Several plants have asked us for a battery cart that carries big coils, rolls and shells between bays, and across the yard in the rain, without rails. The load is 10 t: a cylinder 2.25 to 2.5 m across and 1.8 to 3 m long, lying down. It mustn't roll off or get marked. Crane drivers often land one end first, so for a moment the whole weight can sit at one end. One person walks beside the cart with a radio remote.

The aisles are tight. It has to drive lengthways and sideways, and turn on the spot within a 4.5 m circle. Keep the cart itself inside 3.6 by 2.8 m, with the deck no higher than 600 mm, and under 5 t empty, because a yard crane will lift it off the lorry at four points. I want at least 18 m/min on level concrete, which is old and has joints in it. It should run four hours on a charge at a mean draw of 1.6 kW; the plants already have 48 V chargers with 80 A plugs. Anyone standing on either side must be able to stop it. If the power fails it has to hold itself, but we must still be able to tow a dead one away.

We'd build about 60 a year and sell them at around 45,000 euros, so watch what you buy in. Our own shop cuts, folds, welds, machines and paints. Nearby we have foundries, forges, gear cutters, moulders, platers, a spring maker and the usual catalogue houses. Tell me early if any of this doesn't fit together.

**Design reasoning**

**What 10 t asks of each wheel**

I plan for a cart of 4.6 t. Laden it weighs 14.6 t, or 143 kN, so four corners bear about 36 kN each. Rolling resistance at 2% is 2.9 kN. The hard case is the load landed at one end only, which decides where the wheels stand. The rest follows from the aisles: sideways travel and spot turns under a low deck.

**Sideways travel without four drives**

Four steered and driven wheels would do it, but need twice the motors, gearboxes and drives. Two unsteered driven wheels in the middle with casters round them cannot go sideways. I put two steer-drive modules on one diagonal and two twin casters on the other. The driven wheels bear half the weight, so at a friction of 0.7 they grip with 2 x 36 x 0.7 = 50 kN. That is over three times what the drives can pull, so grip does not call for more driven wheels.

Three wheels would need no springs on old concrete. But the load's axis lies up to 1.83 m above the floor, and a triangle on this wheelbase and track brings the tipping line from 785 to about 375 mm from the middle. Four sprung corners win.

**Where the wheels stand**

The supports for a long load stand 2,570 mm apart, so one end's load acts 1,285 from the middle, and 1,460 on the pads' outer edge. On a wheelbase of 1,700 it would tip the cart: 98.1 kN x 0.435 m = 43 kN m against 45.1 x 0.85 = 38. On 2,180, with the near caster trailing inward, the tipping line lies 1,005 from the middle. That does for a load over the middle of the pads, but on their outer edge the moments are 98.1 x 0.455 = 45 kN m against 43, as the shorter cart is 0.2 t lighter. I choose 2,500 with a track of 1,570. The tipping line moves to 1,165, and the outer edge gives 98.1 x 0.295 = 29 against 45.1 x 1.165 = 53 kN m: a factor of 1.8 at rest.

**Holding cylinders of different sizes**

Fitted saddles would suit one diameter. Four bolted wedges, sloping at 42°, make two V cradles that suit the whole range. A cylinder stays put up to a sideways push of tan 42° = 0.9 of its weight. Nylon pads, 15 mm thick, keep steel off the load, and their screws are sunk.

Each wedge takes 24.5 kN down and 22 kN outward on six M16 bolts, and twice that when the load lands at one end: 44 / 6 = 7.4 kN across each bolt, or 47 MPa. Their threads continue inward in five steps of 130, so the cradles can stand as little as 1,270 apart for short loads. Flush plugs close the spare threads.

**A driven, steered and sprung wheel under 530 mm**

The module is a stack: a 350 mm wheel, 12 of air, a 25.4 turntable, a slewing ring, a 25.4 spring carrier, load springs, and the deck. It ends at 530.

A 1.5 kW servo motor gives 9.5 N m. A bought 16:1 gearbox and a 5:1 planetary set inside the wheel make 80:1, and 9.5 x 80 x 0.9 = 680 N m. Without the gears in the wheel, the gearbox would have to carry the 1,300 N m peak itself; here it sees 260. Two wheels pull 2 x 680 / 0.175 = 7.8 kN rated and 14.9 kN at peak. The speed is about 20 m/min.

A spring-applied 150 N m brake on the sun shaft holds 150 x 5 / 0.175 = 4.3 kN at each wheel. A latching hand lever frees it for towing, and a switch keeps the drives off while it is latched.

Turning a standing wheel takes about 0.7 x 36 kN x 0.15 m / 4 = 0.95 kN m. The 0.75 kW steering motor gives 1.2 kN m through 720:1. The pinion has its own double-row bearing for the 6.3 kN tooth force, so the gearbox passes only torque. The traction motor reaches 430 from the steering axis and the side skirt is 409 away, so the module cannot turn right round. A range of ±100° covers sideways travel and spot turns.

**Springs for an empty and a laden cart**

Four coil springs press each driven wheel down with 9.8 kN when the cart is empty. After 2.5 mm of travel, two polyurethane blocks of 1,900 N/mm each meet the deck and take the payload. The deck sinks about 7 mm. An inductive switch opens at 9 mm, or 42 kN on the wheel; on a standing cart it blocks travel, so the full 10 t on one cradle is never driven.

The carrier slides on four columns, which must be parallel. Milling the welded frame would need a very large machine, and the price speaks against it. Instead, a pair of tapered rings on each column takes out up to 7 mrad of weld bow.

**Casters that turn under load**

Each caster has two 300 x 100 wheels with 170 of trail. A welded fork swings on a pin, with its load springs straight above the axle. Horns on the fork's legs end the travel at ±15 mm.

**Frame, battery and hatch**

The frame is S355 box section under a 12.7 deck. With 10 t on the middle, each long beam sees 49 kN x 2.5 / 4 = 30.6 kN m, or about 86 MPa.

A towing eye of 25.4 plate is welded on at each end, level with the bottom wall of a long beam, which takes its pull. The cabinet fills the middle, so the eye stands 400 to one side. The driven wheels hold the cart straight against the 2.9 kN x 0.4 m = 1.2 kN m that this gives.

Lithium cells would save weight that the 5 t limit does not ask for. I use 24 sealed lead-acid cells of 250 Ah, which hold 12 kWh and cost less. They hang in a tray under the middle. A flush hatch with five box ribs opens them from above. Holes through the beams and slots in the rear skirt vent the gas, and drains let rain out.

**Controls, cables and stops**

The switchgear sits in a gasketed cabinet in one end, with a fan and filters behind the skirt. A stop button on each long side, one on the panel and the remote's stop drop the main contactor and the wheel brakes' supply. The steering brakes need power to let go, so a cart that went dead in mid-turn could not have its wheels set straight. A socket in the panel takes 24 V from a loose battery to these two brakes alone. The modules' cables run inside the beams and down the steering axes, with about 860 mm free to twist.

**Making 60 a year**

No press tools pay at this number. Thin plates are laser cut and folded. Heavy plates are plasma cut, and milled where rings, bearings and flanges sit. Beams are sawn. Hub covers and caster cores, 240 of each a year, are sand cast in ductile iron. The sun shafts, planets and steering pinions are hobbed and case hardened; the wheel's inner teeth are shaped. Motors, gearboxes, brakes, slewing rings, tyres, cells and switchgear are bought.

**Assembly and service**

The frame is welded upside down on its deck plates, then painted. Cabinet and panel go in, then modules and casters. The cart is turned upright before the battery is bolted under it, so the cells never stand on their heads. Hatch and wedges follow. The wheel bracket is screwed to the turntable from below, so a wheel drops out for a new tyre and the steering stays in place.

**Check against the brief**

- Payload 10 t: 36 kN a corner by calculation; a proof load is to be tested.
- Cylinders of 2.25 to 2.5 m: met as drawn. The smallest clears the deck by only 6 mm; 3 mm of pad wear, down to the screw heads, takes 4 of that, so welding may take no more than 2.
- Not rolling off: met up to a sideways push of 0.9 of the weight, where a brake stop gives 0.08; the laden cart itself would tip sooner, at about 0.5. Marks from the pads: to be tested.
- Lengths of 1.8 to 3 m: met; the outer edges of the pads are 1,620 to 2,920 apart.
- Size: met, 3,573 x 2,486 over the remote's holder, rear towing eye and stop buttons, with the deck at 530, against 3,600 x 2,800 and 600.
- Mass under 5 t: 4.6 t estimated, to be weighed.
- Four-point lift: met with upright slings, at 1.15 t on each ring. A rigid cart can hang on two rings alone, at 2.3 t each, which is too much for 2 t rings, so they are 4 t ones. Each then pulls outward at its foot with 22.6 kN x 16 / 50 = 7.2 kN. The skirt alone would bend under that at about 240 MPa, its yield. A 30 mm hole behind each foot is therefore filled with weld, and the side beam's 9.5 mm wall takes the pull at about 105 MPa.
- Speed: met, 1,500 rpm / 80 x π x 0.35 m = about 20 m/min against 18.
- Turning circle: 4.18 m by size. The casters must swing round for it too, so it is to be tested with the sideways travel.
- Sideways travel: to be tested. Swinging both laden casters from rest takes an estimated 7.7 kN, close to the rated 7.8; the peak covers it.
- Load landed at one end: met for tipping by calculation, with 29 against 53 kN m on the pads' outer edge, a factor of 1.8 at rest. A brake stop at 0.8 m/s2 would add about 16 kN m and leave only 1.2, hence the travel block. A wheel there bears up to 70 kN; tyres, bearings and frame have yet to be worked out for that.
- Old concrete: to be tested. About 6 mm of twist may trip an overload switch at full load; the cart then sounds its buzzer and may creep 1 m. The plants have to measure their floors; more twist than that calls for softer load springs, with the overload switches set to open after more travel.
- Four hours: 12 kWh x 0.8 / 1.6 kW = 6 h from new cells, drawn down to a fifth; to be tested with aged ones.
- The plants' 48 V chargers: the 80 A plug fits, but the charging lead is fused at 63 A, so a charger must be set below that. Lead and fuse stay as they are: 80 A would be 0.32 of the cells' 250 Ah, and sealed lead-acid seldom takes more than about a quarter. The cells' maker has to name the limit, and the plants have to say whether their chargers can be set that low.
- Stops on both sides: not met yet for someone standing. The buttons sit 203 mm above the floor, and ISO 13850 recommends 0.6 to 1.7 m. They must go up on posts, or each skirt needs a foot-operated stop bar.
- Holding without power: met on level floors, as the brakes hold 2 x 4.3 = 8.6 kN, enough for a 6% slope; to be tested.
- Towing: met in the layout straight ahead, not yet round bends; to be tested. The wheel brakes are let off by hand and the steering brakes through the panel's socket, and a laden cart then takes about 2.9 kN at the eye. Set straight, the two driven wheels let it roll only straight ahead, so they must be barred round again for every bend. At 0.95 kN m a wheel that is about 630 N on the end of a 1.5 m bar, and the gears' drag comes on top; the force this takes on a laden cart has to be tested. That is a lot for one person, so the wheel bracket needs a socket for a longer bar; the model has none.
- Radio remote: receiver, antenna and a holder are built in; its range is to be tested.
- Rain: to be tested.
- Price: not costed; suppliers' quotes must be got before release. Two driven wheels instead of four, lead-acid cells and an unmilled frame serve it.

design.py (build123d, millimetres) builds the pieces and their assembly, and ends with product, the parts list, where each made piece names the folder of its shop programs. Its other words: bodies: what moves as one, the first standing still; joins: how the copies of a body hold; joints: a tree, each at 0 in the pose drawn; stops: copies that meet at the end of a range; couples: gears, screws, belts and cables; rolls: how it runs on the floor; springs: their two ends; cables: drawn only; order: each copy with the way it comes from, and how far; show: about six seconds of the product at work; along: threaded on before the wire is fixed; bends: pressed aside as the other moves; carries: the load of its use; yearly: how many are made in a year; spec: the ratings, loads, sizes and flows of such a product; drives: what moves each axis; tools: tool points with their payload; tolerances: datums, sizes and fits that matter, by piece. Part 1 of 5:

FILE: design.py
"""Trackless battery transfer cart for coils, 10 t: two steer-drive modules and two twin casters, all sprung, and four wedges."""

from math import acos, asin, atan, atan2, cos, degrees, dist, pi, radians, sin, tan

from build123d import *


# Stock sheet and plate
T2, T5, T6, T10, T13, T25, T32 = 1.9, 4.76, 6.35, 9.53, 12.7, 25.4, 31.75
SHEET_R, PLATE_R = 2, 12  # inside bend radii
PITCH = {3: 0.5, 4: 0.7, 5: 0.8, 6: 1, 8: 1.25, 10: 1.5, 12: 1.75, 16: 2, 20: 2.5}
CORE = {3: 2.5, 4: 3.3, 5: 4.2, 6: 5, 8: 6.8, 10: 8.5, 12: 10.2, 16: 14, 20: 17.5}
CLEAR = {3: 3.4, 4: 4.5, 5: 5.5, 6: 6.6, 8: 9, 10: 11, 12: 13.5, 16: 18, 20: 22}
CAP_HEAD = {3: (5.5, 2.5), 4: (7, 3), 5: (8.5, 4), 6: (10, 5), 8: (13, 6), 10: (16, 8), 12: (18, 10), 20: (30, 17)}
SINK = {8: (15, 8.5), 10: (18, 10.5), 12: (20, 13)}  # counterbores for cap screws: diameter, depth
LEAD_IN = 1  # chamfer on spigots, bores and shaft ends
SLIP = 0.04  # taken off a spigot that slides in
JOURNAL, NIP = 0.012, 0.04  # added under a bearing's inner ring (k5 to m5), taken off the seat of an outer ring (P6)
TYRE_FIT, CASTER_TYRE_FIT = 0.35, 0.3  # added to a rim under its tyre's steel band
BAND_BITE = 0.09  # a band is bought with its nominal bore and drawn stretched onto its rim, to within this much

# Body
LENGTH, WIDTH, DECK_Z, SKIRT_H = 3420, 2400, 530, 457.2  # the side skirts are 18 inch wide flats
SKIRT_Z, UNDER = DECK_Z - SKIRT_H, DECK_Z - T13
INNER_X, INNER_Y = LENGTH / 2 - T6, WIDTH / 2 - T6
WHEELBASE, TRACK = 2500, 1570  # so long that 10 t set down on the outer edge of one cradle alone does not tip the cart
CRADLE_X, WEDGE_Y, SPARE_HOLES = 1285, 745, 5  # each row of the wedges' threads goes on inward, for shorter loads
HATCH_L, HATCH_GAP, HATCH_R = 1560, 2, 5  # a flush lid over the battery and its fuses
HATCH_SCREW_X, HATCH_SCREW_Y, HATCH_SINK = 750, 250, 27  # ISO 10642 M12
HATCH_RIB, HATCH_RIB_L = (101.6, 50.8), 690  # box sections, so that the lid bears the whole payload on a foot of 300 x 300
HATCH_RIBS_X = [240 * i for i in range(-2, 3)]

# Frame of box sections
BEAM_W, BEAM_H, BEAM_WALL = 152.4, 254, 12.7
LONG_W, SIDE_BEAM_W, THIN_WALL = 101.6, 76.2, 9.525
LONG_Y, CROSS_X, TIE_X, END_BEAM_X = 400, 365, 780, 1445  # beam centres
BEAM_Z, BEAM_FOOT = UNDER - BEAM_H / 2, UNDER - BEAM_H
BAY_IN, BAY_OUT, TIE_L = LONG_Y + LONG_W / 2, INNER_Y - SIDE_BEAM_W, 2 * LONG_Y - LONG_W
BAY_W, BAY_Y, WELL_X = BAY_OUT - BAY_IN, (BAY_OUT + BAY_IN) / 2, CROSS_X + BEAM_W / 2
DUCT_D, DUCT_Z = 50, 465  # cable ways through the beams
DUCT_IN, DUCT_OUT, DUCT_REAR = -1260, 200, 1610  # where cables enter a long beam, leave it for the sides, and for the antenna
VENT_Y, VENT_SLOT, VENT_SLOT_Z = (95, 180), (70, 24), 495  # 75 cm2 through the beams and the rear skirt let the cells' gas out
LONG_DRAIN_X, TIE_DRAIN_X = 700, 250  # the beams under the hatch's seam are drained, so far from their middles
HANGER_W, HANGER_FOOT, HANGER_HOLE = 60, 88, 26
HANGER_AT = [(-1535, -LONG_Y), (-1110, -LONG_Y), (-1560, LONG_Y)]
LANES = {"panel": 242, "return": 202, "feed": 158, "charge": 114}  # heights of the cables in the hangers
SEAT_SLOT, SEAT_WINDOW = 140, 100  # room for a module's cables and for its load springs
GUSSET, SNIPE = (55, 170), 20

# Wedges
BASE_L, BASE_W, WEDGE_H, SLOPE = 570, 360, 375, 42
TOE_Y, TOE_H, BACK_Y, TOP_OVER, BACK_INSET = -238, 54, 235, 8, 12
SADDLE_W, CHEEK_X, EYE_Y = 350, 160, 187
RIB_X = 55
CREST_Y = TOE_Y + (WEDGE_H - TOE_H) / tan(radians(SLOPE))
SADDLE = [(TOE_Y, T10), (TOE_Y, TOE_H), (CREST_Y, WEDGE_H), (BACK_Y + TOP_OVER, WEDGE_H)]
BOLT_X, BOLT_Y = 130, 263
WEDGE_BOLTS = [(i * BOLT_X, j * BOLT_Y) for j in (-1, 1) for i in (-1, 0, 1)]
PAD_L, PAD_T, PAD_START, PAD_SINK, PAD_HOLE = 470, 15, 6, 8.5, 10
PAD_COUNTERBORE, PAD_FLANGE = 15, (13, 2)  # the flange of a sleeve: diameter, thickness
PAD_SCREWS = [(i * BOLT_X, j * 170) for j in (-1, 1) for i in (-1, 0, 1)]
ON_SLOPE = Pos(0, TOE_Y, TOE_H) * Rot(SLOPE, 0, 0) * Pos(0, PAD_START + PAD_L / 2, 0)
EYE_TURNS = (75, 80, 118, 70)

# Fittings on the long sides
RING_X, RING_Z, RING_BAR, RING_R, RING_STRAIGHT = 685, 490, 17, 40, 22
RING_PLUG = 30  # a hole in the skirt behind each keeper's foot, filled with weld
KEEPER_W, KEEPER_T, KEEPER_EYE, KEEPER_TAB = 46, 9, 16, 38
SIDE_STOP_Z, GUARD_D, GUARD_H, GUARD_FOOT, GUARD_WALL, SIDE_STOP_H = 203, 72, 28, 78, 4, 33
GUARD_FLOOR, GUARD_PANEL, GUARD_RECESS, GUARD_CIRCLE = 10, 5, 38, 54  # the button clamps only 5 of the floor
BUTTON_HOLE = 22.5  # IEC 60947-5-1 mounting hole
STOP_COVER_D, STOP_COVER_L, STOP_COVER_FLOOR, STOP_COVER_FLANGE = 45, 54, 6, (66, 9)  # over the button's contacts, behind the skirt
STOP_O_RING, STOP_O_DEPTH = (41, 2), 1.5  # one on each side of the skirt

# Fittings on the front, as (across, height); across runs to the right of one who faces the cabinet
CABINET_W, CABINET_H, CABINET_GAP = 676, 438, 2
CABINET_Z, CABINET_D = SKIRT_Z + CABINET_H / 2, LENGTH / 2 - END_BEAM_X - BEAM_W / 2
DOOR_W, DOOR_H, DOOR_GAP, PIVOT_IN, PIVOT_DEEP = 313, 396, 2, 10, 8
RAIL_W, RAIL_H, HINGE_PIN, PIVOT_HOLE = 20.637, 17.462, (6, 24), 6.3
DOOR_D, PIVOT_A = T2 + RAIL_W, DOOR_W + DOOR_GAP / 2 - PIVOT_IN
DOOR_SWING = round(2 * degrees(atan((PIVOT_IN + DOOR_GAP) / PIVOT_DEEP)), 1)
DOOR_WASHER, DOOR_SHIM, DOOR_RETURN, CAM_DEEP = 1.6, 0.8, 16.8, DOOR_D + T5
GASKET_W, GASKET_H, GASKET_IN, SEAL_LAND = 14, 26, 7, 3  # a gasket's free height is a quarter more than its room
LIP_W, LIP_L = 9, 360  # the left leaf's lip lies behind the right leaf
LATCH_AT, LATCH_W, LATCH_H, LATCH_HOLE, LATCH_UP = (45, 280), 28, 78, 18.5, 20
LATCH_SCREWS = [(0, -8), (0, -30)]
CAM_L, CAM_W, CAM_SQUARE, CAM_RAMP = 44, 18, 8.2, (11, 32)  # the ramp's length and angle
CAM_AXIS = (CAM_L - CAM_W) / 2
PANEL_AT, BEZEL_W, BEZEL_H = (635, 239), 335, 228
BEZEL_SCREWS = [(i * 158, j * 105) for i in (-1, 0, 1) for j in (-1, 1)]
RECESS_X, RECESS_W, RECESS_H, RECESS_D = 28, 225, 186, 45
SOCKET_AT, SOCKET_W, SOCKET_H = (-128, -55), 30, 62  # cut-out for an 80 A charging socket
DISCONNECT_AT, DISCONNECT_HOLE, DISCONNECT_SCREWS = (-59, 48), 17, [(0, -20), (0, 20)]
KEY_AT, SELECTORS_AT, GAUGE_AT, STOP_AT, START_AT = (0, 46), [(42, 46), (84, 46)], (-59, -38), (22, -36), (80, -36)
RELEASE_SOCKET_AT = (60, 5)  # 24 V from outside frees the steering brakes of a dead cart
GAUGE_HOLE = 52.5  # for a 52 mm round instrument
BEZEL_GASKET, BEZEL_LIFT = 1.5, 1.25  # its thickness, free and squeezed
BOX_W, BOX_H, BOX_T, BOX_R = 340, 240, 2.28, 3  # the panel's back box, welded behind the skirt
BOX_DEEP, BOX_SHALLOW, BOX_KNEE, BOX_SLANT = 132, 97, 2, 25  # deep behind the disconnect switch, shallow where the caster swings
BOX_POWER_DEEP, BOX_SIGNAL_DEEP, BOX_BREATHER = 100, 65, (-90, 50)  # its glands, from the skirt; its breather, height and depth
LAMP_AT = (-525, 202)
LENS_THREAD = (58, 12, 20)  # M58 x 1.5, from and to
HOLDER_AT, HOLDER_W, HOLDER_H, HOLDER_D = (-766, 270), 258, 96, 78
HOLDER_BACK, HOLDER_SCREWS = 40, [(-90, 24), (90, 24)]
TOWING_EYE = (35, 40, 30)  # radius, distance of the hole from the skirt, hole; it ends short of the remote's holder
ANTENNA_AT, ANTENNA_BACK = (0, 400), 24  # outside, on the rear skirt

# Inside the cabinet
CABINET_SCREWS = [(a, h) for a in (-250, 250) for h in (320, 440)]
PLATE_A, PLATE_Z, PLATE_W, PLATE_H, STANDOFF = 159, 296, 260, 336, 12
PLATE_SCREWS = [(i * 120, y) for i in (-1, 1) for y in (-155, 45)]
PLATE_FACE = STANDOFF + T5 - CABINET_D
TRACTION_DRIVE, STEERING_DRIVE, DRIVE_TAB = (54, 130, 110), (42, 130, 110), 71
DRIVES_X, DRIVES_Y = (-86, -21, 38, 91), 85  # 11 of air between the drives
BUS_AT, BUS, CONTACTOR_AT, CONTACTOR, FOOT = (2, -25), (210, 30, 70), (-66, -115), (70, 46, 60), 8
PRECHARGE_AT, PRECHARGE = (72, -140), (44, 30, 28)
POWER_SCREWS = [*((x, DRIVES_Y + j * DRIVE_TAB) for x in DRIVES_X for j in (-1, 1)),
                *((x + i * (size[0] / 2 + FOOT), y) for (x, y), size in ((BUS_AT, BUS), (CONTACTOR_AT, CONTACTOR), (PRECHARGE_AT, PRECHARGE)) for i in (-1, 1))]
DIN_L, DIN_Y, DIN_H = 244, (112, -112), 7.5  # EN 60715 rail 35 x 7.5
DIN_SCREWS = [(i * 105, y) for y in DIN_Y for i in (-1, 1)]
RAIL_GEAR = {"Breaker": (-110, 18, 90, 70), "Converter": (-77, 40, 100, 110), "PLC": (-8, 90, 100, 75),
             "Safety relay": (52, 22.5, 100, 110), "Radio receiver": (93, 52, 90, 65)}  # place, width, height, depth
STRIP = (240, 46, 55)
BOARD_AT, BOARD_W, BOARD_H, BOARD_T, BOARD_LIFT = (0, -12), 130, 76, 1.6, 10
BOARD_SCREWS = [(i * 60, j * 33) for i in (-1, 0, 1) for j in (-1, 1)]
BOARD_PLUG_Y, BOARD_OUT_X, BOARD_IN_X, BOARD_LOOP_X = 32, (-46, -30, -14, 14, 34), (47, -22), 48
GLAND_Z, LARGE_PITCH, SMALL_PITCH, SMALL_START = 105, 45, 32, 130
GLANDS = {**{name: i * LARGE_PITCH for i, name in enumerate(("traction 2", "plus", "traction 1", "steering 2", "steering 1", "minus"), -6)},
          **{name: i * LARGE_PITCH for i, name in enumerate(("signals 2", "signals 1"), 1)},
          **{name: SMALL_START + i * SMALL_PITCH for i, name in enumerate(("lamp", "panel", "stop 1", "stop 2", "antenna"))}}
GLAND_SIZES = {25: [(a, GLAND_Z) for a in GLANDS.values() if a < SMALL_START],
               16: [(a, GLAND_Z) for a in GLANDS.values() if a >= SMALL_START]}  # M25 x 1.5 and M16 x 1.5
# Air comes in low beside the controls and is drawn out high beside the drives: 30 m3/h and the walls carry 120 W off with a rise of 9 K
AIR_AT, AIR_HOLE, FAN, FILTER_T = (82, -118), 114, (120, 25), 12  # a side's window, from the back and from its middle
FAN_SCREWS, FAN_STANDOFF = [(i * 52.5, j * 52.5) for i in (-1, 1) for j in (-1, 1)], (7.1, 10)  # as on every 120 mm fan

# Battery
CELL, CELL_R, CELL_PITCH, POLE_X, POLE_H, POLE_D = (171, 124, 330), 4, (191, 135), 50, 14, 22
CELL_WINDOW, POLE_CAP = (173.4, 126.4), (32, 28, 3)  # a window takes a case that is 2 over; a cap: diameter, height, roof
PACKING_T, PACKING_GRIP, CAP_GRIP = 8, 1, 0.7  # the foam is cut so much into each side of a cell, and a cap's bore is so much under its pole
CELL_X, CELL_Y = [(i - 2.5) * CELL_PITCH[0] for i in range(6)], [(j - 1.5) * CELL_PITCH[1] for j in range(4)]
TRAY_Z, TRAY_L, TRAY_W, TRAY_FLANGE, TRAY_R, TRAY_END_X = 86, 1186, 570, 435, 10, 578
TRAY_SCREWS = [(x, j * LONG_Y) for x in (-450, -150, 150, 450) for j in (-1, 1)]
TRAY_DRAINS, DRAIN_D = [(i * CELL_PITCH[0], 0) for i in (-1, 1)], 10  # where four cells meet, through packing, grid and floor
CLAMP_X, CLAMP_W, CLAMP_T, CLAMP_L = [2 * i * CELL_PITCH[0] for i in (-1, 0, 1)], 50.8, 9.525, 520
TIE_RODS, TIE_ROD_L = [(x, j * CELL_PITCH[1]) for x in CLAMP_X for j in (-1, 1)], 370
CELL_Z = TRAY_Z + T6
CELL_TOP = CELL_Z + CELL[2]
LINK_Z, TRAY_END_TOP = CELL_TOP + POLE_H + 4, 480
LEAD_HOLES = [(y, LINK_Z) for y in (CELL_Y[0], CELL_Y[-1])]
FUSE_BOX, FUSE_BOX_Z = (170, 70, 56), LINK_Z  # at the top of the tray, under the hatch
FUSE_SCREWS = [(i * (FUSE_BOX[0] / 2 + FOOT), FUSE_BOX_Z) for i in (-1, 1)]

# Drive wheel, measured from its middle along the axle
WHEEL_D, WHEEL_W, RIM_D, RIM_W, RIM_BORE = 350, 150, 290, 120, 244
HUB_M, SUN_Z, PLANET_Z, GEAR_W, BACKLASH = 2.5, 18, 36, 40, 0.12
ANNULUS_Z, PLANET_R = SUN_Z + 2 * PLANET_Z, HUB_M * (SUN_Z + PLANET_Z) / 2
WHEEL_BEARING, SUN_BEARING, PLANET_BEARING = (100, 150, 24), (30, 55, 13), (20, 47, 14)  # 6020, 6006, 6204
WHEEL_SEAL, END_PLAY = (100, 120, 8), 0.2
CHEEK_IN, CHEEK_OUT, CHEEK_D, WHEEL_BEARING_AT, SUN_BEARING_AT = 22, 40, 210, 42, 24
TRUNNION_END, TRUNNION_BORE, TRUNNION_CIRCLE, TRUNNION_TAP = 84, 46, 74, 25
PILLAR_R, PILLAR_D, PIN_L = 80, 38.1, 70
COVER_D, COVER_CIRCLE, COVER_SPIGOT, COVER_BOSS, COVER_TAP = 288, 266, 12, 184, 17
PLUG_CIRCLE, PLUG_ANGLE = 220, 22.5  # one plug lets grease in, the other air out
O_RING, O_GROOVE = (238, 3), (2.3, 4.15, 3.5)  # groove: depth, width, land
SUN_END, SUN_END_D, SUN_COLLAR, KEY, KEY_DEPTH = 156, 28, 36, (8, 7, 45), {10: 5, 8: 4, 6: 3.5}  # DIN 6885 keys
KEY_MID = SUN_END - 3 - KEY[2] / 2
LEG_IN, LEG_TOP_W, LEG_R, LEG_BORE = 78, 278, 105, 40
LEG_EAR, LEG_EAR_R = 32, 8.5  # the legs are screwed from below, so that the wheel drops out for a new tyre
LEG_OUT, LEG_MID = LEG_IN + T32, LEG_IN + T32 / 2
LEG_SCREWS_U, LEG_DOWELS_U, DOWEL = (-124, 124), (-55, 55), (10, 30)
DOWEL_SEAT = DOWEL[0] - 0.02
B5_D, B5_PILOT, B5_CIRCLE, B5_RECESS, B5_T = 200, 130, 165, 4, 12  # IEC 60072 B5 flange 200
GEARBOX_L, MOTOR, BRAKE_L, GEARBOX_RATIO = 130, (130, 190, 110, 145, 22, 8), 86, 16  # motor: square, length, pilot, circle, shaft, screw
MOTOR_KEY, MOTOR_KEY_AT = (6, 6, 32), -25
LEVER_AT, LEVER_L = 66, 190  # the brake's hand release
RELEASE_SWITCH, RELEASE_AT, RELEASE_ANGLE = (30, 18, 16), 35, 45  # it senses the brake's armature
TRACTION_PLUGS, STEERING_PLUGS = [(-1, 0, 110), (1, 0, 150)], [(0, -1, 105), (0, 1, 105)]  # power and encoder: side, and distance from the flange

# Steering
TABLE_Z, TABLE_R, EAR_ANGLE, EAR_R, EAR_TIP, SLOT = 362, 175, 44, 270, (295, 55), (192, 64)
TABLE_TOP = TABLE_Z + T25
STEER_M, SLEW_Z, PINION_Z, STEER_BACKLASH = 4, 102, 17, 0.25
PINION_U, ENCODER_ANGLE = STEER_M * (SLEW_Z + PINION_Z) / 2, 25
SLEW_H, SLEW_STEP, SLEW_BORE, SLEW_RACE, SLEW_INNER, SLEW_OUTER = 56, 8, 200, 295, 240, 350
RING_SEAT, RING_PLAY, RING_TAP, SLEW_RIM, BALL_D = 2, 0.15, 26, 384, 20  # each ring stands in a milled recess, which centres it
INNER_SEAT, OUTER_SEAT = (SLEW_BORE - RING_PLAY, SLEW_RACE + 2), (SLEW_RACE - 2, SLEW_RIM + RING_PLAY)
SLEW_Z0 = TABLE_TOP - RING_SEAT
SLEW_TOP, CARRIER_Z = SLEW_Z0 + SLEW_H, SLEW_Z0 + SLEW_H - RING_SEAT
STEER_PILOT, STEER_PILOT_L, STEER_CIRCLE, STEER_SHAFT, STEER_SHAFT_L, STEER_COLLAR = 90, 4, 108, 32, 55, 5  # size 120 planetary gearbox
SPLINE_M, SPLINE_Z, SPLINE_TOOTH, SPLINE_PLAY = 1.25, 24, 2.32, 0.05  # DIN 5480 W32 x 1.25 x 24: it passes torque, and no side load
STEER_MOTOR, STEER_RATIO = (80, 150, 70, 90, 19, 6), 120
PINION_BEARING, SNAP_RING = (45, 85, 30.2), (91.6, 1.7, 5)  # 3209 NR, and its ring: diameter, thickness, top over the bearing's face
ADAPTER_D, ADAPTER_T, ADAPTER_BORE = 125, 13, 78
PINION_HUB, PINION_FLOAT, PINION_SINK, PINION_WASHER = 54, 0.5, 36, 35
STEER_BOX_Z, PINION_FOOT, PINION_BEARING_AT = TABLE_Z - ADAPTER_T, STEER_COLLAR + PINION_FLOAT, ADAPTER_T - SNAP_RING[2]
PINION_TEETH_AT, PINION_FLOOR = SLEW_Z0 + SLEW_STEP - STEER_BOX_Z - PINION_FOOT, STEER_SHAFT_L - PINION_FLOAT - PINION_FOOT
ENCODER_D, ENCODER_L, ENCODER_CIRCLE = 58, 58, 48  # 58 mm clamping flange
ENCODER_PILOT, ENCODER_PILOT_L, ENCODER_SHAFT, ENCODER_SHAFT_L = 36, 10, 10, 20  # the standard pilot and shaft
ENCODER_POCKET, ENCODER_Z = (ENCODER_D + 2, T25 - ENCODER_PILOT_L), TABLE_TOP - ENCODER_PILOT_L  # it is sunk into the turntable from below
ENCODER_GEAR_W, ENCODER_HUB, ENCODER_HUB_L, ENCODER_GEAR_AT = 12, 24, 14, ENCODER_PILOT_L + 1
STEER_RANGE, STEER_STOP, STOP_R, STOP_PIN, BUFFER = 100, 103, 240, (38.1, 104), (50, 30)
STOP_ANGLE = EAR_ANGLE + STEER_STOP + degrees(asin(BUFFER[0] / 2 / STOP_R))
SWITCH, SWITCH_BACK = (34, 24, 18), 2  # it lies behind the ear's flank, senses the pin's bare end and trips at 102 degrees
JUNCTION_AT, JUNCTION = (202, -102), (70, 70, 45)
TYRE_GUARD_W, TYRE_GUARD_FLAT, TYRE_GUARD_REACH, TYRE_GUARD_SLOPE = 100, 45, 125, 28
TYRE_GUARD_SCREWS, TYRE_GUARD_TAP, TIE_HOLES = [(i * 30, j * 42) for i in (-1, 1) for j in (-1, 1)], 9, [(-26, 70), (26, 70)]

# Suspension
# Empty, a module bears 13 kN and a caster 9.4. With 10 t the deck sinks 7 onto the load springs, and each corner bears 36 kN.
POST_U, POST_V, TRAVEL, CARRIER_EDGE, CARRIER_HOLE = 250, 260, 15, 65, 90
POSTS = [(i * POST_U, j * POST_V) for i in (-1, 1) for j in (-1, 1)]
GANTRY_CLAMPS = [(0.75 * u, 0.75 * v) for u, v in POSTS]  # holes that hold a plate on the gantry mill
SPRING_D, SPRING_WIRE, SPRING_COILS, SPRING_L, SPRING_FREE = 94, 12.7, 4, 125, 145
LOAD_SPRING, LOAD_STUD, LOAD_SPRINGS = (80, 50), (12, 20), [(190, -145), (-190, 145)]  # polyurethane, 1900 N/mm each
SEAT_Z, COLUMN_HEAD = UNDER - T25, (SPRING_D, 14)
LEVEL_RING, LEVEL_TAPER, LEVEL_NOTCH = (22, SPRING_D, 3), 0.2, 6  # a pair on top of each column takes up to 7 mrad of the seat plate's weld bow out
COLUMN_TOP = SEAT_Z - 2 * LEVEL_RING[2]
SPRING_TOP = COLUMN_TOP - COLUMN_HEAD[1]
CUP_D, CUP_WALL, CUP_FLOOR_Z = 114.3, 6.35, SPRING_TOP - SPRING_L - T13
CUP_L = CARRIER_Z - CUP_FLOOR_Z
CUP_DRAIN_Z = T13 + 3  # two holes in a cup's wall reach down to its floor
SLEEVE_D, SLEEVE_L, BUSH, BUSH_IN = 65, 165, (50, 55, 30), 2
BUSH_OVER = 0.07  # ISO 3547: a wrapped bush is so much over its H7 seat, and has its nominal bore once it is in
SLEEVE_Z, COLUMN_L = SPRING_TOP - TRAVEL - SLEEVE_L, SLEEVE_L + 2 * TRAVEL
COLUMN_GRIP, COLUMN_BORE, COLUMN_SINK = 192, 24, 34  # the screw has room to lean with the seat plate
COLUMN_PLAY = 0.3  # each column floats on its screw, and is tightened in its bushes
# The overload switch on a carrier senses the seat plate after 9 of travel: 42 kN, the most that a wheel may run with
OVERLOAD_AT, OVERLOAD, OVERLOAD_PROUD, OVERLOAD_NUT = (-285, -135), (12, 50), 10, (17, 4)  # M12 x 1

# Casters
CASTER_D, CASTER_W, CASTER_RIM, CASTER_GAP, TRAIL = 300, 100, 250, 10, 170  # 7.7 kN swing both laden casters round
CASTER_HUB, CASTER_WEB, CASTER_RIM_IN, CASTER_BORE, CASTER_RECESS = 116, 26, 214, 72, 30
TAPER, CASTER_SEAL, COLLAR_L = (50, 80, 20), (62, 80, 8), 15  # 32010
CASTER_Y, FORK_IN, FORK_FLOAT = (CASTER_W + CASTER_GAP) / 2, CASTER_W + CASTER_GAP, 4
FLANGE_Z, FLANGE_D, FLANGE_ARM = SEAT_Z - T25, 430, 80
CASTER_RING_Z = FLANGE_Z + RING_SEAT - SLEW_H
SWIVEL_Z, SWIVEL_U, SWIVEL_W, SWIVEL_HOLE = CASTER_RING_Z + RING_SEAT - T25, (-220, 165), 370, 160
SWIVEL_CLAMPS = [(u, j * 158) for u in (-200, -70) for j in (-1, 1)]  # holes that hold the plate on the mill
ARM_U, ARM_Z, ARM_SWING, FORK_R, LUG_W = 80, 250, 3.5, 50, 140  # the fork swings on a pivot, by 15 each way at its axle
ARM_H, HORNS, HORN_DIP = SWIVEL_Z - ARM_Z, ((-290, -240), (50, 75)), 27  # the horns meet the swivel plate; from the pivot
CASTER_PRELOAD, CASTER_SPRING_V, CROWN_L = 2, 60, 127
CROWN_Z, CROWN_W = SWIVEL_Z - LOAD_SPRING[1] + CASTER_PRELOAD - T25, 2 * FORK_IN + FORK_FLOAT
PIVOT_BUSH, PIVOT_FLANGE, ARM_PLAY = (50, 55, 22.5), (65, 2.5), 0.3
SHIM_PACK = (62, 3)  # made up from 1 to 5 thick at each side, it takes up the 2 by which fork and lugs may each be off
LUG_IN = CROWN_W / 2 + T25 + PIVOT_FLANGE[1] + ARM_PLAY + SHIM_PACK[1]
LOCK_NUT, LOCK_PITCH, THREAD_L, RELIEF = (45, 65, 10), 1.5, 16, (42.4, 3)  # KM9 nut, DIN 76 relief
PIVOT_ENDS, PIVOT_LEAD, PIVOT_SLOT_PLAY = (20, 5), 2, 0.25  # the pin stands out of the lugs at its slotted end and its plain end
PIN_HOLDER, PIN_HOLDER_SCREWS = (100, 30, 8), [(-35, 32), (35, 32)]  # DIN 15058 axle holder, from the pin's axis
AXLE_HEAD, AXLE_L, TOMMY = (CASTER_SEAL[0], 48), 2 * FORK_IN + T25 - 2, (10, 38)


# ---------------------------------------------------------------- features

UP, DOWN = (Align.CENTER, Align.CENTER, Align.MIN), (Align.CENTER, Align.CENTER, Align.MAX)


def polar(r, angle):
    return r * cos(radians(angle)), r * sin(radians(angle))


def circle_of(d, count, start=0, about=(0, 0)):
    return [(about[0] + x, about[1] + y) for x, y in (polar(d / 2, start + 360 * i / count) for i in range(count))]


def moved(points, by):
    return [(x + by[0], y + by[1]) for x, y in points]


def half_section(points):
    """The half section (radius, z) of a round piece."""
    with BuildSketch(Plane.XZ) as section:
        Polygon(*points, align=None)
    return section.sketch


def rod(d, z0, z1, at=(0, 0), mode=Mode.ADD):
    with Locations((*at, min(z0, z1))):
        Cylinder(d / 2, abs(z1 - z0), align=UP, mode=mode)


def block(w, h, z0, z1, at=(0, 0), mode=Mode.ADD):
    with Locations((*at, min(z0, z1))):
        Box(w, h, abs(z1 - z0), align=UP, mode=mode)


def holes(points, d, depth, face=Location(), z=0):
    """Holes that go down from height z on a face."""
    with Locations(*[face * Pos(x, y, z) for x, y in points]):
        Cylinder(d / 2, depth, align=DOWN, mode=Mode.SUBTRACT)


def blind_threads(points, size, depth, face=Location(), z=0):
    holes(points, size, depth, face, z)
    holes(points, CORE[size], depth + 3 * PITCH[size], face, z)


def counterbores(points, size, depth, z):
    holes(points, CLEAR[size], depth, z=z)
    holes(points, *SINK[size], z=z)


def ring_seat(seat, z0, z1):
    """The flat recess of a slewing ring."""
    (a, b) = (d / 2 for d in seat)
    revolve(half_section([(a, z0), (b, z0), (b, z1), (a, z1)]), Axis.Z, mode=Mode.SUBTRACT)


def spigot(d, z0, z1, c=LEAD_IN):
    """It stands on z0, and its end at z1 is chamfered."""
    back = z1 - c if z1 > z0 else z1 + c
    revolve(half_section([(0, z0), (d / 2, z0), (d / 2, back), (d / 2 - c, z1), (0, z1)]), Axis.Z)


def inset(points, by):
    """An open polyline, moved to its right."""
    normals = [Vector(b[1] - a[1], a[0] - b[0]).normalized() for a, b in zip(points, points[1:])]
    mitres = [normals[0], *((m + n) / (1 + m.dot(n)) for m, n in zip(normals, normals[1:])), normals[-1]]
    return [(x + by * m.X, y + by * m.Y) for (x, y), m in zip(points, mitres)]


def bent_section(points, t, r, plane):
    """The section of a bent sheet whose metal lies to the right of the points."""
    with BuildSketch(plane) as section:
        with BuildLine():
            FilletPolyline(*inset(points, t / 2), radius=r + t / 2)
        trace(line_width=t)
    return section.sketch


def pan(w, h, walls):
    """A sheet pan that stands on z = 0, with its walls toward +x, +y, -x and -y folded up."""
    bend = SHEET_R + T2
    block(w - 2 * bend, h - 2 * bend, 0, T2)
    for side, high in enumerate(walls):
        out, along = (w / 2, h) if side % 2 == 0 else (h / 2, w)
        plane = Plane.XZ.rotated((0, 0, 90 * side))
        extrude(bent_section([(out, high), (out, 0), (out - 2 * bend, 0)], T2, SHEET_R, plane), along / 2 - bend, both=True)
        with Locations(Rot(0, 0, 90 * side) * Pos(out - T2 / 2, 0, bend + T2)):
            Box(T2, along - 2 * T2 - 0.4, high - bend - T2, align=UP)


def box_section(w, wall, length, h=BEAM_H):
    with BuildSketch(Plane.YZ) as section:
        RectangleRounded(w, h, 2 * wall)
        RectangleRounded(w - 2 * wall, h - 2 * wall, wall, mode=Mode.SUBTRACT)
    extrude(section.sketch, length / 2, both=True)


def tooth_flank(module, teeth, backlash, inner, outer, count=5):
    """(radius, half angle of the tooth) along a 20 degree involute, from the inner radius to the outer."""
    pitch = module * teeth / 2
    base = pitch * cos(radians(20))
    involute = lambda r: tan(acos(base / r)) - acos(base / r)
    start = max(inner, base)
    radii = [start + (outer - start) * (i / (count - 1)) ** 1.5 for i in range(count)]
    return [(r, degrees((pi * module - 2 * backlash) / 4 / pitch + involute(pitch) - involute(r))) for r in radii]


def gear_outline(module, teeth, backlash, z, internal=False):
    """Spur teeth with one tooth on +x; for an internal gear, the room inside its teeth."""
    pitch = module * teeth / 2
    inner, outer = (pitch - module, pitch + 1.25 * module) if internal else (pitch - 1.25 * module, pitch + module)
    hobbed = [] if internal else [(inner, 0.2 * module), (inner + 0.17 * module, 0.47 * module)]  # the rounded root: radius, half the gap
    flank = tooth_flank(module, teeth, -backlash if internal else backlash, inner + 0.3 * module * len(hobbed), outer, 5 if teeth < 50 else 3)
    step = 360 / teeth
    flank = [(r, step / 2 - degrees(gap / r)) for r, gap in hobbed] + flank
    with BuildSketch(Plane.XY.offset(z)) as outline:
        with BuildLine():
            for i in range(teeth):
                mid = (i + internal / 2) * step
                for side in (-1, 1):
                    points = [polar(r, mid + side * a) for r, a in flank]
                    for k in range(0, len(points) - 1, 2):
                        ThreePointArc(*points[k:k + 3])
                ThreePointArc(*(polar(outer, mid + s * flank[-1][1]) for s in (-1, 0, 1)))
                ThreePointArc(*(polar(inner, mid + a) for a in (flank[0][1], step / 2, step - flank[0][1])))
        make_face()
    return outline.sketch


def tip_d(module, teeth):
    return module * (teeth + 2)


def key_floor(shaft, key):
    return shaft / 2 - KEY_DEPTH[key[0]]


def key_roof(bore, key):
    return key_floor(bore, key) + key[1] + 0.3


def keyway(bore, key, z0, z1):
    """DIN 6885 hub keyway on +x."""
    block(key_roof(bore, key), key[0], z0, z1, (key_roof(bore, key) / 2, 0), Mode.SUBTRACT)


def key_seat(shaft, key, z):
    with BuildSketch(Plane.YZ.offset(key_floor(shaft, key))) as seat:
        with Locations((0, z)):
            SlotOverall(key[2], key[0], rotation=90)
    extrude(seat.sketch, key[1], mode=Mode.SUBTRACT)


def sleeve_profile(bore, d, length, c=0.5):
    a, b = bore / 2, d / 2
    return [(a + c, 0), (b - c, 0), (b, c), (b, length - c), (b - c, length), (a + c, length), (a, length - c), (a, c)]


def mirrored(half):
    """A profile that is symmetric about z = 0, from its upper half."""
    return half + [(r, -z) for r, z in reversed(half)]


# ---------------------------------------------------------------- chassis

DECK_HOLES = [(CRADLE_X + i * BOLT_X, j * WEDGE_Y + k * BOLT_Y) for j in (-1, 1) for k in (-1, 1) for i in range(-1 - SPARE_HOLES, 2)]
PLUGGED_HOLES = [(x, y) for x, y in DECK_HOLES if x < CRADLE_X - BOLT_X]  # flush plugs keep the rain out until a wedge moves there
HATCH_SCREWS, HATCH_EYES = [(i * HATCH_SCREW_X, j * HATCH_SCREW_Y) for i in (-1, 1) for j in (-1, 1)], [(i * HATCH_SCREW_X, 0) for i in (-1, 1)]
HATCH_THREADS = [(j * HATCH_SCREW_Y, TIE_X - HATCH_SCREW_X) for j in (-1, 1)]
CRADLE_WEB_HOLES = [(a, h - BEAM_Z) for a, h in CABINET_SCREWS]
DUCTS, WELL_DUCT = [(x, DUCT_Z - BEAM_Z) for x in (DUCT_IN, -DUCT_OUT, DUCT_OUT, DUCT_REAR)], [(0, DUCT_Z - BEAM_Z)]
VENTS = [(j * y, DUCT_Z - BEAM_Z) for j in (-1, 1) for y in VENT_Y]
TRAY_THREADS = [(x, 0) for x, y in TRAY_SCREWS if y > 0]
LONG_DRAINS, TIE_DRAINS = ([(-x, 0), (x, 0)] for x in (LONG_DRAIN_X, TIE_DRAIN_X))
SEAT_BOLTS = [(x - WHEELBASE / 2, y + TRACK / 2) for x, y in DECK_HOLES if y < 0]
GUARD_SCREWS = circle_of(GUARD_CIRCLE, 3, 90)
SKIRT_THREADS = moved(BEZEL_SCREWS, PANEL_AT)
RECESS_AT = (PANEL_AT[0] + RECESS_X, PANEL_AT[1])
SIDE_FACE = Rot(90, 0, 0)  # the -y face of a piece that lies along x


def make_deck_middle():
    """The deck is four plates round the hatch, butt welded over the cross beams and ground flush"""
    with BuildPart() as deck:
        block(2 * CROSS_X, INNER_Y - LONG_Y, 0, T13, (0, -(INNER_Y + LONG_Y) / 2))
    return deck.part


def make_deck_end():
    """The wedges' threads are tapped after welding, in line through the deck and the seat plates."""
    with BuildPart() as deck:
        with BuildSketch():
            with Locations(((INNER_X + CROSS_X) / 2, 0)):
                Rectangle(INNER_X - CROSS_X, 2 * INNER_Y)
            RectangleRounded(HATCH_L + 2 * HATCH_GAP, 2 * LONG_Y, HATCH_R + HATCH_GAP, mode=Mode.SUBTRACT)
        extrude(amount=T13)
        holes(DECK_HOLES, 16, T13, z=T13)
    return deck.part


def make_hatch():
    """It lies on the long beams and the tie beams. Two of the wedges' eye bolts lift it."""
    with BuildPart() as hatch:
        with BuildSketch():
            RectangleRounded(HATCH_L, 2 * (LONG_Y - HATCH_GAP), HATCH_R)
        extrude(amount=T13)
        with Locations(*[(x, y, T13) for x, y in HATCH_SCREWS]):
            CounterSinkHole(CLEAR[12] / 2, HATCH_SINK / 2, counter_sink_angle=90)
        holes(HATCH_EYES, 10, T13, z=T13)
    return hatch.part


def make_hatch_rib():
    """It is welded across the hatch, and ends short of the long beams, so that the cells' gas passes."""
    with BuildPart() as rib:
        box_section(HATCH_RIB[0], T6, HATCH_RIB_L, HATCH_RIB[1])
    return rib.part


def make_side_skirt():
    """The holes behind the lifting rings are filled with weld and ground flush, so that the rings pull on the side beam."""
    with BuildPart() as skirt:
        block(LENGTH, T6, SKIRT_Z, DECK_Z)
        holes([(0, SIDE_STOP_Z)], GUARD_RECESS, T6, SIDE_FACE, T6 / 2)
        holes([(i * RING_X, RING_Z - KEEPER_EYE - KEEPER_T / 2) for i in (-1, 1)], RING_PLUG, T6, SIDE_FACE, T6 / 2)
        holes(moved(GUARD_SCREWS, (0, SIDE_STOP_Z)), CLEAR[4], T6, SIDE_FACE, T6 / 2)
    return skirt.part


def make_rear_skirt():
    with BuildPart() as skirt:
        with BuildSketch():
            with Locations((0, DECK_Z - SKIRT_H / 2)):
                Rectangle(2 * INNER_Y, SKIRT_H)
            with Locations(*[(y, VENT_SLOT_Z) for y in (0, *(y for y, _ in VENTS))]):
                SlotOverall(*VENT_SLOT, mode=Mode.SUBTRACT)
        extrude(amount=T6)
        holes([ANTENNA_AT], BUTTON_HOLE, T6, z=T6)
    return skirt.part


def panel_windows(at):
    """Room for the panel's recess and for its charging socket."""
    with BuildSketch() as windows:
        with Locations(*moved([(RECESS_X, 0)], at)):
            RectangleRounded(RECESS_W + 9, RECESS_H + 9, 3)
        with Locations(*moved([SOCKET_AT], at)):
            RectangleRounded(SOCKET_W + 8, SOCKET_H + 8, 3)
    return windows.sketch


def make_front_skirt():
    with BuildPart() as skirt:
        with BuildSketch():
            with Locations((0, DECK_Z - SKIRT_H / 2)):
                Rectangle(2 * INNER_Y, SKIRT_H)
            with Locations((0, CABINET_Z)):
                RectangleRounded(CABINET_W + 2 * CABINET_GAP, CABINET_H + 2 * CABINET_GAP, 1.5, mode=Mode.SUBTRACT)
        extrude(amount=T6)
        extrude(panel_windows(PANEL_AT), T6, mode=Mode.SUBTRACT)
        holes([LAMP_AT], BUTTON_HOLE, T6, z=T6)
        holes(moved(HOLDER_SCREWS, HOLDER_AT), CLEAR[6], T6, z=T6)
        holes(SKIRT_THREADS, 5, T6, z=T6)
    return skirt.part


def make_side_beam():
    with BuildPart() as beam:
        box_section(SIDE_BEAM_W, THIN_WALL, 2 * INNER_X)
    return beam.part


def make_cradle_beam():
    with BuildPart() as beam:
        box_section(BEAM_W, BEAM_WALL, TIE_L)
        holes(CRADLE_WEB_HOLES, 8, BEAM_WALL, SIDE_FACE, BEAM_W / 2)
        holes(VENTS, DUCT_D, BEAM_W, SIDE_FACE, BEAM_W / 2)
    return beam.part


def make_long_beam():
    """Opposite each cable hole is another, through which the cables are drawn."""
    with BuildPart() as beam:
        box_section(LONG_W, THIN_WALL, 2 * INNER_X)
        holes(DUCTS, DUCT_D, LONG_W, SIDE_FACE, LONG_W / 2)
        holes(TRAY_THREADS, 12, THIN_WALL, z=THIN_WALL - BEAM_H / 2)
        holes(LONG_DRAINS, DRAIN_D, THIN_WALL, z=THIN_WALL - BEAM_H / 2)
    return beam.part


def make_cross_beam():
    with BuildPart() as beam:
        box_section(BEAM_W, BEAM_WALL, BAY_W)
        holes(WELL_DUCT, DUCT_D, BEAM_W, SIDE_FACE, BEAM_W / 2)
    return beam.part


def make_tie_beam():
    with BuildPart() as beam:
        box_section(BEAM_W, BEAM_WALL, TIE_L)
        holes(VENTS, DUCT_D, BEAM_W, SIDE_FACE, BEAM_W / 2)
        holes(HATCH_THREADS, 12, BEAM_WALL, z=BEAM_H / 2)
        holes(TIE_DRAINS, DRAIN_D, BEAM_WALL, z=BEAM_WALL - BEAM_H / 2)
    return beam.part


def make_seat_plate():
    """Roofs a wheel's well, about its upright axis, and backs the wedges' threads. Over a caster it lies the other way up.
    It is welded to the beams at its edges, and to the deck round its slot and windows."""
    inner, outer = WELL_X - WHEELBASE / 2, INNER_X - WHEELBASE / 2
    with BuildPart() as seat:
        with BuildSketch():
            with Locations(((inner + outer) / 2, TRACK / 2 - BAY_Y)):
                Rectangle(outer - inner, BAY_W)
            with Locations((inner, 0)):
                SlotCenterToCenter(-2 * inner, SEAT_SLOT, mode=Mode.SUBTRACT)
        extrude(amount=T25)
        holes(LOAD_SPRINGS, SEAT_WINDOW, T25, z=T25)
        holes(POSTS, 20, T25, z=T25)
        holes(SEAT_BOLTS, 16, T25, z=T25)
    return seat.part


def make_skirt_gusset():
    """Its sniped corner clears the beam's round one, so that all of its top edge lies on the flat."""
    w, h = GUSSET
    with BuildPart() as gusset:
        with BuildSketch():
            Polygon((SNIPE, 0), (0, -SNIPE), (0, -h), (SNIPE, -h), (w, -SNIPE), (w, 0), align=None)
        extrude(amount=T10)
    return gusset.part


def make_cable_hanger():
    """Keeps the cables under a long beam, out of the sweep of the running gear."""
    with BuildPart() as hanger:
        with BuildSketch() as outline:
            with Locations((0, (BEAM_FOOT + HANGER_FOOT) / 2)):
                Rectangle(HANGER_W, BEAM_FOOT - HANGER_FOOT)
            fillet(outline.vertices().group_by(Axis.Y)[0], SNIPE)
        extrude(amount=T6)
        holes([(0, z) for z in LANES.values()], HANGER_HOLE, T6, z=T6)
    return hanger.part


# ---------------------------------------------------------------- wedges

def make_wedge_base():
    with BuildPart() as base:
        with BuildSketch():
            RectangleRounded(BASE_W, BASE_L, 2)
        extrude(amount=T10)
        holes(WEDGE_BOLTS, CLEAR[16], T10, z=T10)
    return base.part


def wedge_plate(back):
    _, knee, crest, _ = under = inset(SADDLE, T10)
    with BuildPart() as plate:
        with BuildSketch() as outline:
            Polygon((back, T10), (back, crest[1]), crest, knee, under[0], align=None)
            fillet([v for v in outline.vertices() if v.X < back - 1 and v.Y > T10 + 1], PLATE_R)
        extrude(amount=T10)
    return plate.part


def make_wedge_cheek():
    return wedge_plate(BACK_Y)


def make_wedge_rib():
    return wedge_plate(BACK_Y - BACK_INSET - T10)


def make_wedge_back():
    with BuildPart() as back:
        block(2 * (CHEEK_X - T10), WEDGE_H - 2 * T10, 0, T10, (0, WEDGE_H / 2))
    return back.part


def make_wedge_saddle():
    """Toe, slope and top in one bent plate."""
    with BuildPart() as saddle:
        extrude(bent_section(SADDLE, T10, PLATE_R, Plane.YZ), SADDLE_W / 2, both=True)
        holes(PAD_SCREWS, 6, T10, ON_SLOPE)
        holes([(0, EYE_Y)], 10, T10, z=WEDGE_H)
    return saddle.part


def make_pad():
    """Its screws clamp steel sleeves, in holes that leave the nylon room to swell."""
    with BuildPart() as pad:
        block(SADDLE_W, PAD_L, 0, PAD_T)
        holes(PAD_SCREWS, PAD_HOLE, PAD_T, z=PAD_T)
        holes(PAD_SCREWS, PAD_COUNTERBORE, PAD_SINK, z=PAD_T)
    return pad.part


PAD_SLEEVE = [(3.2, 0), (4, 0), (4, PAD_T - PAD_SINK), (PAD_FLANGE[0] / 2, PAD_T - PAD_SINK), (PAD_FLANGE[0] / 2, PAD_T - PAD_SINK + PAD_FLANGE[1]),
              (3.2, PAD_T - PAD_SINK + PAD_FLANGE[1])]


def make_pad_sleeve():
    return turned(PAD_SLEEVE)


def make_eye_bolt():
    """DIN 580 M10."""
    with BuildPart() as eye:
        revolve(half_section([(0, -17), (5, -17), (5, 0), (12.5, 0), (12.5, 4), (7, 9), (0, 9)]), Axis.Z)
        with Locations(Pos(0, 0, 23) * Rot(90, 0, 0)):
            Torus(17.5, 4.8)
    return eye.part


# ---------------------------------------------------------------- fittings on the skirts

def make_ring_keeper():
    """Weld-on keeper: z stands out from the skirt, and the eye's axis lies along x."""
    outer = KEEPER_EYE + KEEPER_T
    with BuildPart() as keeper:
        with BuildSketch(Plane.YZ) as section:
            with Locations((0, KEEPER_EYE)):
                Circle(outer)
            Polygon((-outer, 0), (KEEPER_TAB, 0), (KEEPER_TAB, KEEPER_T), (outer + 6, KEEPER_T + 2),
                    moved([polar(outer, 35)], (0, KEEPER_EYE))[0], (-outer, KEEPER_EYE), align=None)
            Rectangle(4 * outer, outer, align=(Align.CENTER, Align.MAX), mode=Mode.SUBTRACT)
            with Locations((0, KEEPER_EYE)):
                Circle(KEEPER_EYE, mode=Mode.SUBTRACT)
            Rectangle(2 * KEEPER_EYE, KEEPER_EYE, align=(Align.CENTER, Align.MIN), mode=Mode.SUBTRACT)
        extrude(amount=KEEPER_W / 2, both=True)
    return keeper.part


def make_lifting_ring():
    """Forged oval link, hanging on the keeper's lower edges."""
    hang = ((RING_R - RING_BAR / 2) ** 2 - (KEEPER_W / 2) ** 2) ** 0.5 + KEEPER_EYE - 0.05
    with BuildPart() as ring:
        for y, turn in ((-hang, 180), (-hang - RING_STRAIGHT, -180)):
            with BuildSketch(Plane.XZ.offset(-y)):
                with Locations((RING_R, 0)):
                    Circle(RING_BAR / 2)
            revolve(axis=Axis((0, y, 0), (0, 0, turn)), revolution_arc=180)
        with Locations(*[Pos(i * RING_R, -hang, 0) * Rot(90, 0, 0) for i in (-1, 1)]):
            Cylinder(RING_BAR / 2, RING_STRAIGHT, align=UP)
    return ring.part


def make_towing_eye():
    """It lies level with the bottom wall of a long beam, which takes its pull through the skirt."""
    r, out, hole = TOWING_EYE
    with BuildPart() as eye:
        extrude(leg_outline(r, out, -LONG_W / 2, LONG_W / 2), T25, dir=(0, 0, 1))
        holes([(0, 0)], hole, T25, z=T25)
    return eye.part


STOP_O_SEAT = [(GUARD_RECESS / 2, STOP_O_DEPTH), (STOP_O_RING[0] / 2 + STOP_O_RING[1], STOP_O_DEPTH), (STOP_O_RING[0] / 2 + STOP_O_RING[1], 0)]

GUARD = [*STOP_O_SEAT, (GUARD_FOOT / 2, 0), (GUARD_FOOT / 2, 8), (GUARD_D / 2, 11), (GUARD_D / 2, GUARD_H - 1), (GUARD_D / 2 - 1, GUARD_H),
         (GUARD_D / 2 - GUARD_WALL, GUARD_H), (GUARD_D / 2 - GUARD_WALL, GUARD_FLOOR), (BUTTON_HOLE / 2, GUARD_FLOOR),
         (BUTTON_HOLE / 2, GUARD_FLOOR - GUARD_PANEL), (GUARD_RECESS / 2, GUARD_FLOOR - GUARD_PANEL)]


def make_stop_guard():
    """The button's rim stands clear of it even when latched in, so that fingers can turn it free."""
    with BuildPart() as guard:
        revolve(half_section(GUARD), Axis.Z)
        holes(GUARD_SCREWS, 4, GUARD_FLOOR, z=GUARD_FLOOR)
    return guard.part


STOP_COVER = [*STOP_O_SEAT, (STOP_COVER_FLANGE[0] / 2, 0), (STOP_COVER_FLANGE[0] / 2, STOP_COVER_FLANGE[1]), (STOP_COVER_D / 2, STOP_COVER_FLANGE[1]),
              (STOP_COVER_D / 2, STOP_COVER_L - LEAD_IN), (STOP_COVER_D / 2 - LEAD_IN, STOP_COVER_L), (8, STOP_COVER_L),
              (8, STOP_COVER_L - STOP_COVER_FLOOR), (GUARD_RECESS / 2, STOP_COVER_L - STOP_COVER_FLOOR)]
STOP_COVER_SCREWS = [(x, -y) for x, y in GUARD_SCREWS]


def make_stop_cover():
    """It shuts the button's contacts in; the guard's screws hold it, and an M16 gland is screwed into its floor."""
    with BuildPart() as cover:
        revolve(half_section(STOP_COVER), Axis.Z)
        holes(STOP_COVER_SCREWS, CLEAR[4], STOP_COVER_FLANGE[1], z=STOP_COVER_FLANGE[1])
    return cover.part


def make_remote_holder():
    """Open-topped pocket; its low back wall is screwed to the skirt."""
    with BuildPart() as holder:
        pan(HOLDER_W, HOLDER_D, (HOLDER_H, HOLDER_BACK, HOLDER_H, HOLDER_H))
        holes(HOLDER_SCREWS, 8.7, T2, SIDE_FACE, T2 - HOLDER_D / 2)
    return holder.part


def make_panel_bezel():
    with BuildPart() as bezel:
        with BuildSketch():
            RectangleRounded(BEZEL_W, BEZEL_H, 3)
            with Locations((RECESS_X, 0)):
                RectangleRounded(RECESS_W, RECESS_H, 1, mode=Mode.SUBTRACT)
            with Locations(SOCKET_AT):
                Rectangle(SOCKET_W, SOCKET_H, mode=Mode.SUBTRACT)
        extrude(amount=T2)
        holes(BEZEL_SCREWS, CLEAR[5], T2, z=T2)
    return bezel.part


def make_bezel_gasket():
    """It is drawn at its free thickness."""
    with BuildPart() as gasket:
        with BuildSketch():
            RectangleRounded(BEZEL_W, BEZEL_H, 3)
        extrude(amount=BEZEL_GASKET)
        extrude(panel_windows((0, 0)), BEZEL_GASKET, mode=Mode.SUBTRACT)
        holes(BEZEL_SCREWS, CLEAR[5], BEZEL_GASKET, z=BEZEL_GASKET)
    return gasket.part


PANEL_HOLES = {BUTTON_HOLE: [KEY_AT, *SELECTORS_AT, STOP_AT, START_AT, RELEASE_SOCKET_AT], GAUGE_HOLE: [GAUGE_AT],
               DISCONNECT_HOLE: [DISCONNECT_AT], CLEAR[5]: moved(DISCONNECT_SCREWS, DISCONNECT_AT)}


def make_panel_recess():
    """Its corners are welded shut."""
    with BuildPart() as recess:
        pan(RECESS_W + 2 * T2, RECESS_H + 2 * T2, [RECESS_D] * 4)
        for d, points in PANEL_HOLES.items():
            holes(points, d, T2, z=T2)
    return recess.part


# The back box, about the panel's middle: x is up, y across, and z goes in from the skirt
BOX = [(-BOX_W / 2, 0), (-BOX_W / 2, BOX_DEEP), (BOX_KNEE, BOX_DEEP), (BOX_KNEE + (BOX_DEEP - BOX_SHALLOW) / tan(radians(BOX_SLANT)), BOX_SHALLOW),
       (BOX_W / 2, BOX_SHALLOW), (BOX_W / 2, 0)]
BOX_POWER = [*(Pos(LANES[lane] - PANEL_AT[1], -BOX_W / 2, BOX_POWER_DEEP) * SIDE_FACE for lane in ("feed", "return")), Pos(*reversed(SOCKET_AT), BOX_DEEP)]
BOX_SIGNAL = Pos(LANES["panel"] - PANEL_AT[1], -BOX_W / 2, BOX_SIGNAL_DEEP) * SIDE_FACE
BOX_VENT = Pos(BOX_BREATHER[0], BOX_W / 2, BOX_BREATHER[1]) * Rot(-90, 0, 0)
BOX_HOLES = [*((25.5, place) for place in BOX_POWER), (16.5, BOX_SIGNAL), (12.5, BOX_VENT)]


def make_panel_box():
    """Sides and back in one bent sheet. It is welded tight to the skirt, and keeps what the tyres throw up off all terminals of the panel."""
    with BuildPart() as box:
        extrude(bent_section(BOX, BOX_T, BOX_R, Plane.YZ), BOX_H / 2, both=True)
        for d, place in BOX_HOLES:
            holes([(0, 0)], d, BOX_T, place)
    return box.part


def make_panel_box_end():
    with BuildPart() as end:
        with BuildSketch():
            with BuildLine():
                FilletPolyline(*BOX, radius=BOX_R + BOX_T)
                Line(BOX[-1], BOX[0])
            make_face()
        extrude(amount=BOX_T, dir=(0, 0, 1))
    return end.part


def panel_device(head, barrel=22, behind=48):
    """A device for a round panel hole: its head (radius, z) stands on z = 0, its threaded barrel and contacts lie below."""
    revolve(half_section([(0, -behind), (barrel / 2 - 1.5, -behind), (barrel / 2 - 1.5, -20), (barrel / 2, -20), (barrel / 2, 0), *head]), Axis.Z)


def mushroom(d, neck, top, rim=11):
    return [(15, 0), (15, neck), (11, neck), (11, top - rim - 2), (d / 2, top - rim), (d / 2, top - 4), (d / 2 - 3, top - 1.5), (d / 4, top - 0.3), (0, top)]


def make_panel_stop():
    with BuildPart() as button:
        panel_device(mushroom(38, 8, 28))
    return button.part


def make_side_stop():
    with BuildPart() as button:
        panel_device(mushroom(60, 10, SIDE_STOP_H))
    return button.part


def make_start_button():
    with BuildPart() as button:
        panel_device([(14.5, 0), (14.5, 9), (12, 11), (11, 11), (11, 10), (0, 10)])
    return button.part


def make_release_socket():
    """Drawn with its screw cap on"""
    with BuildPart() as socket:
        panel_device([(14.5, 0), (14.5, 5), (12, 5), (12, 14), (0, 14)])
    return socket.part
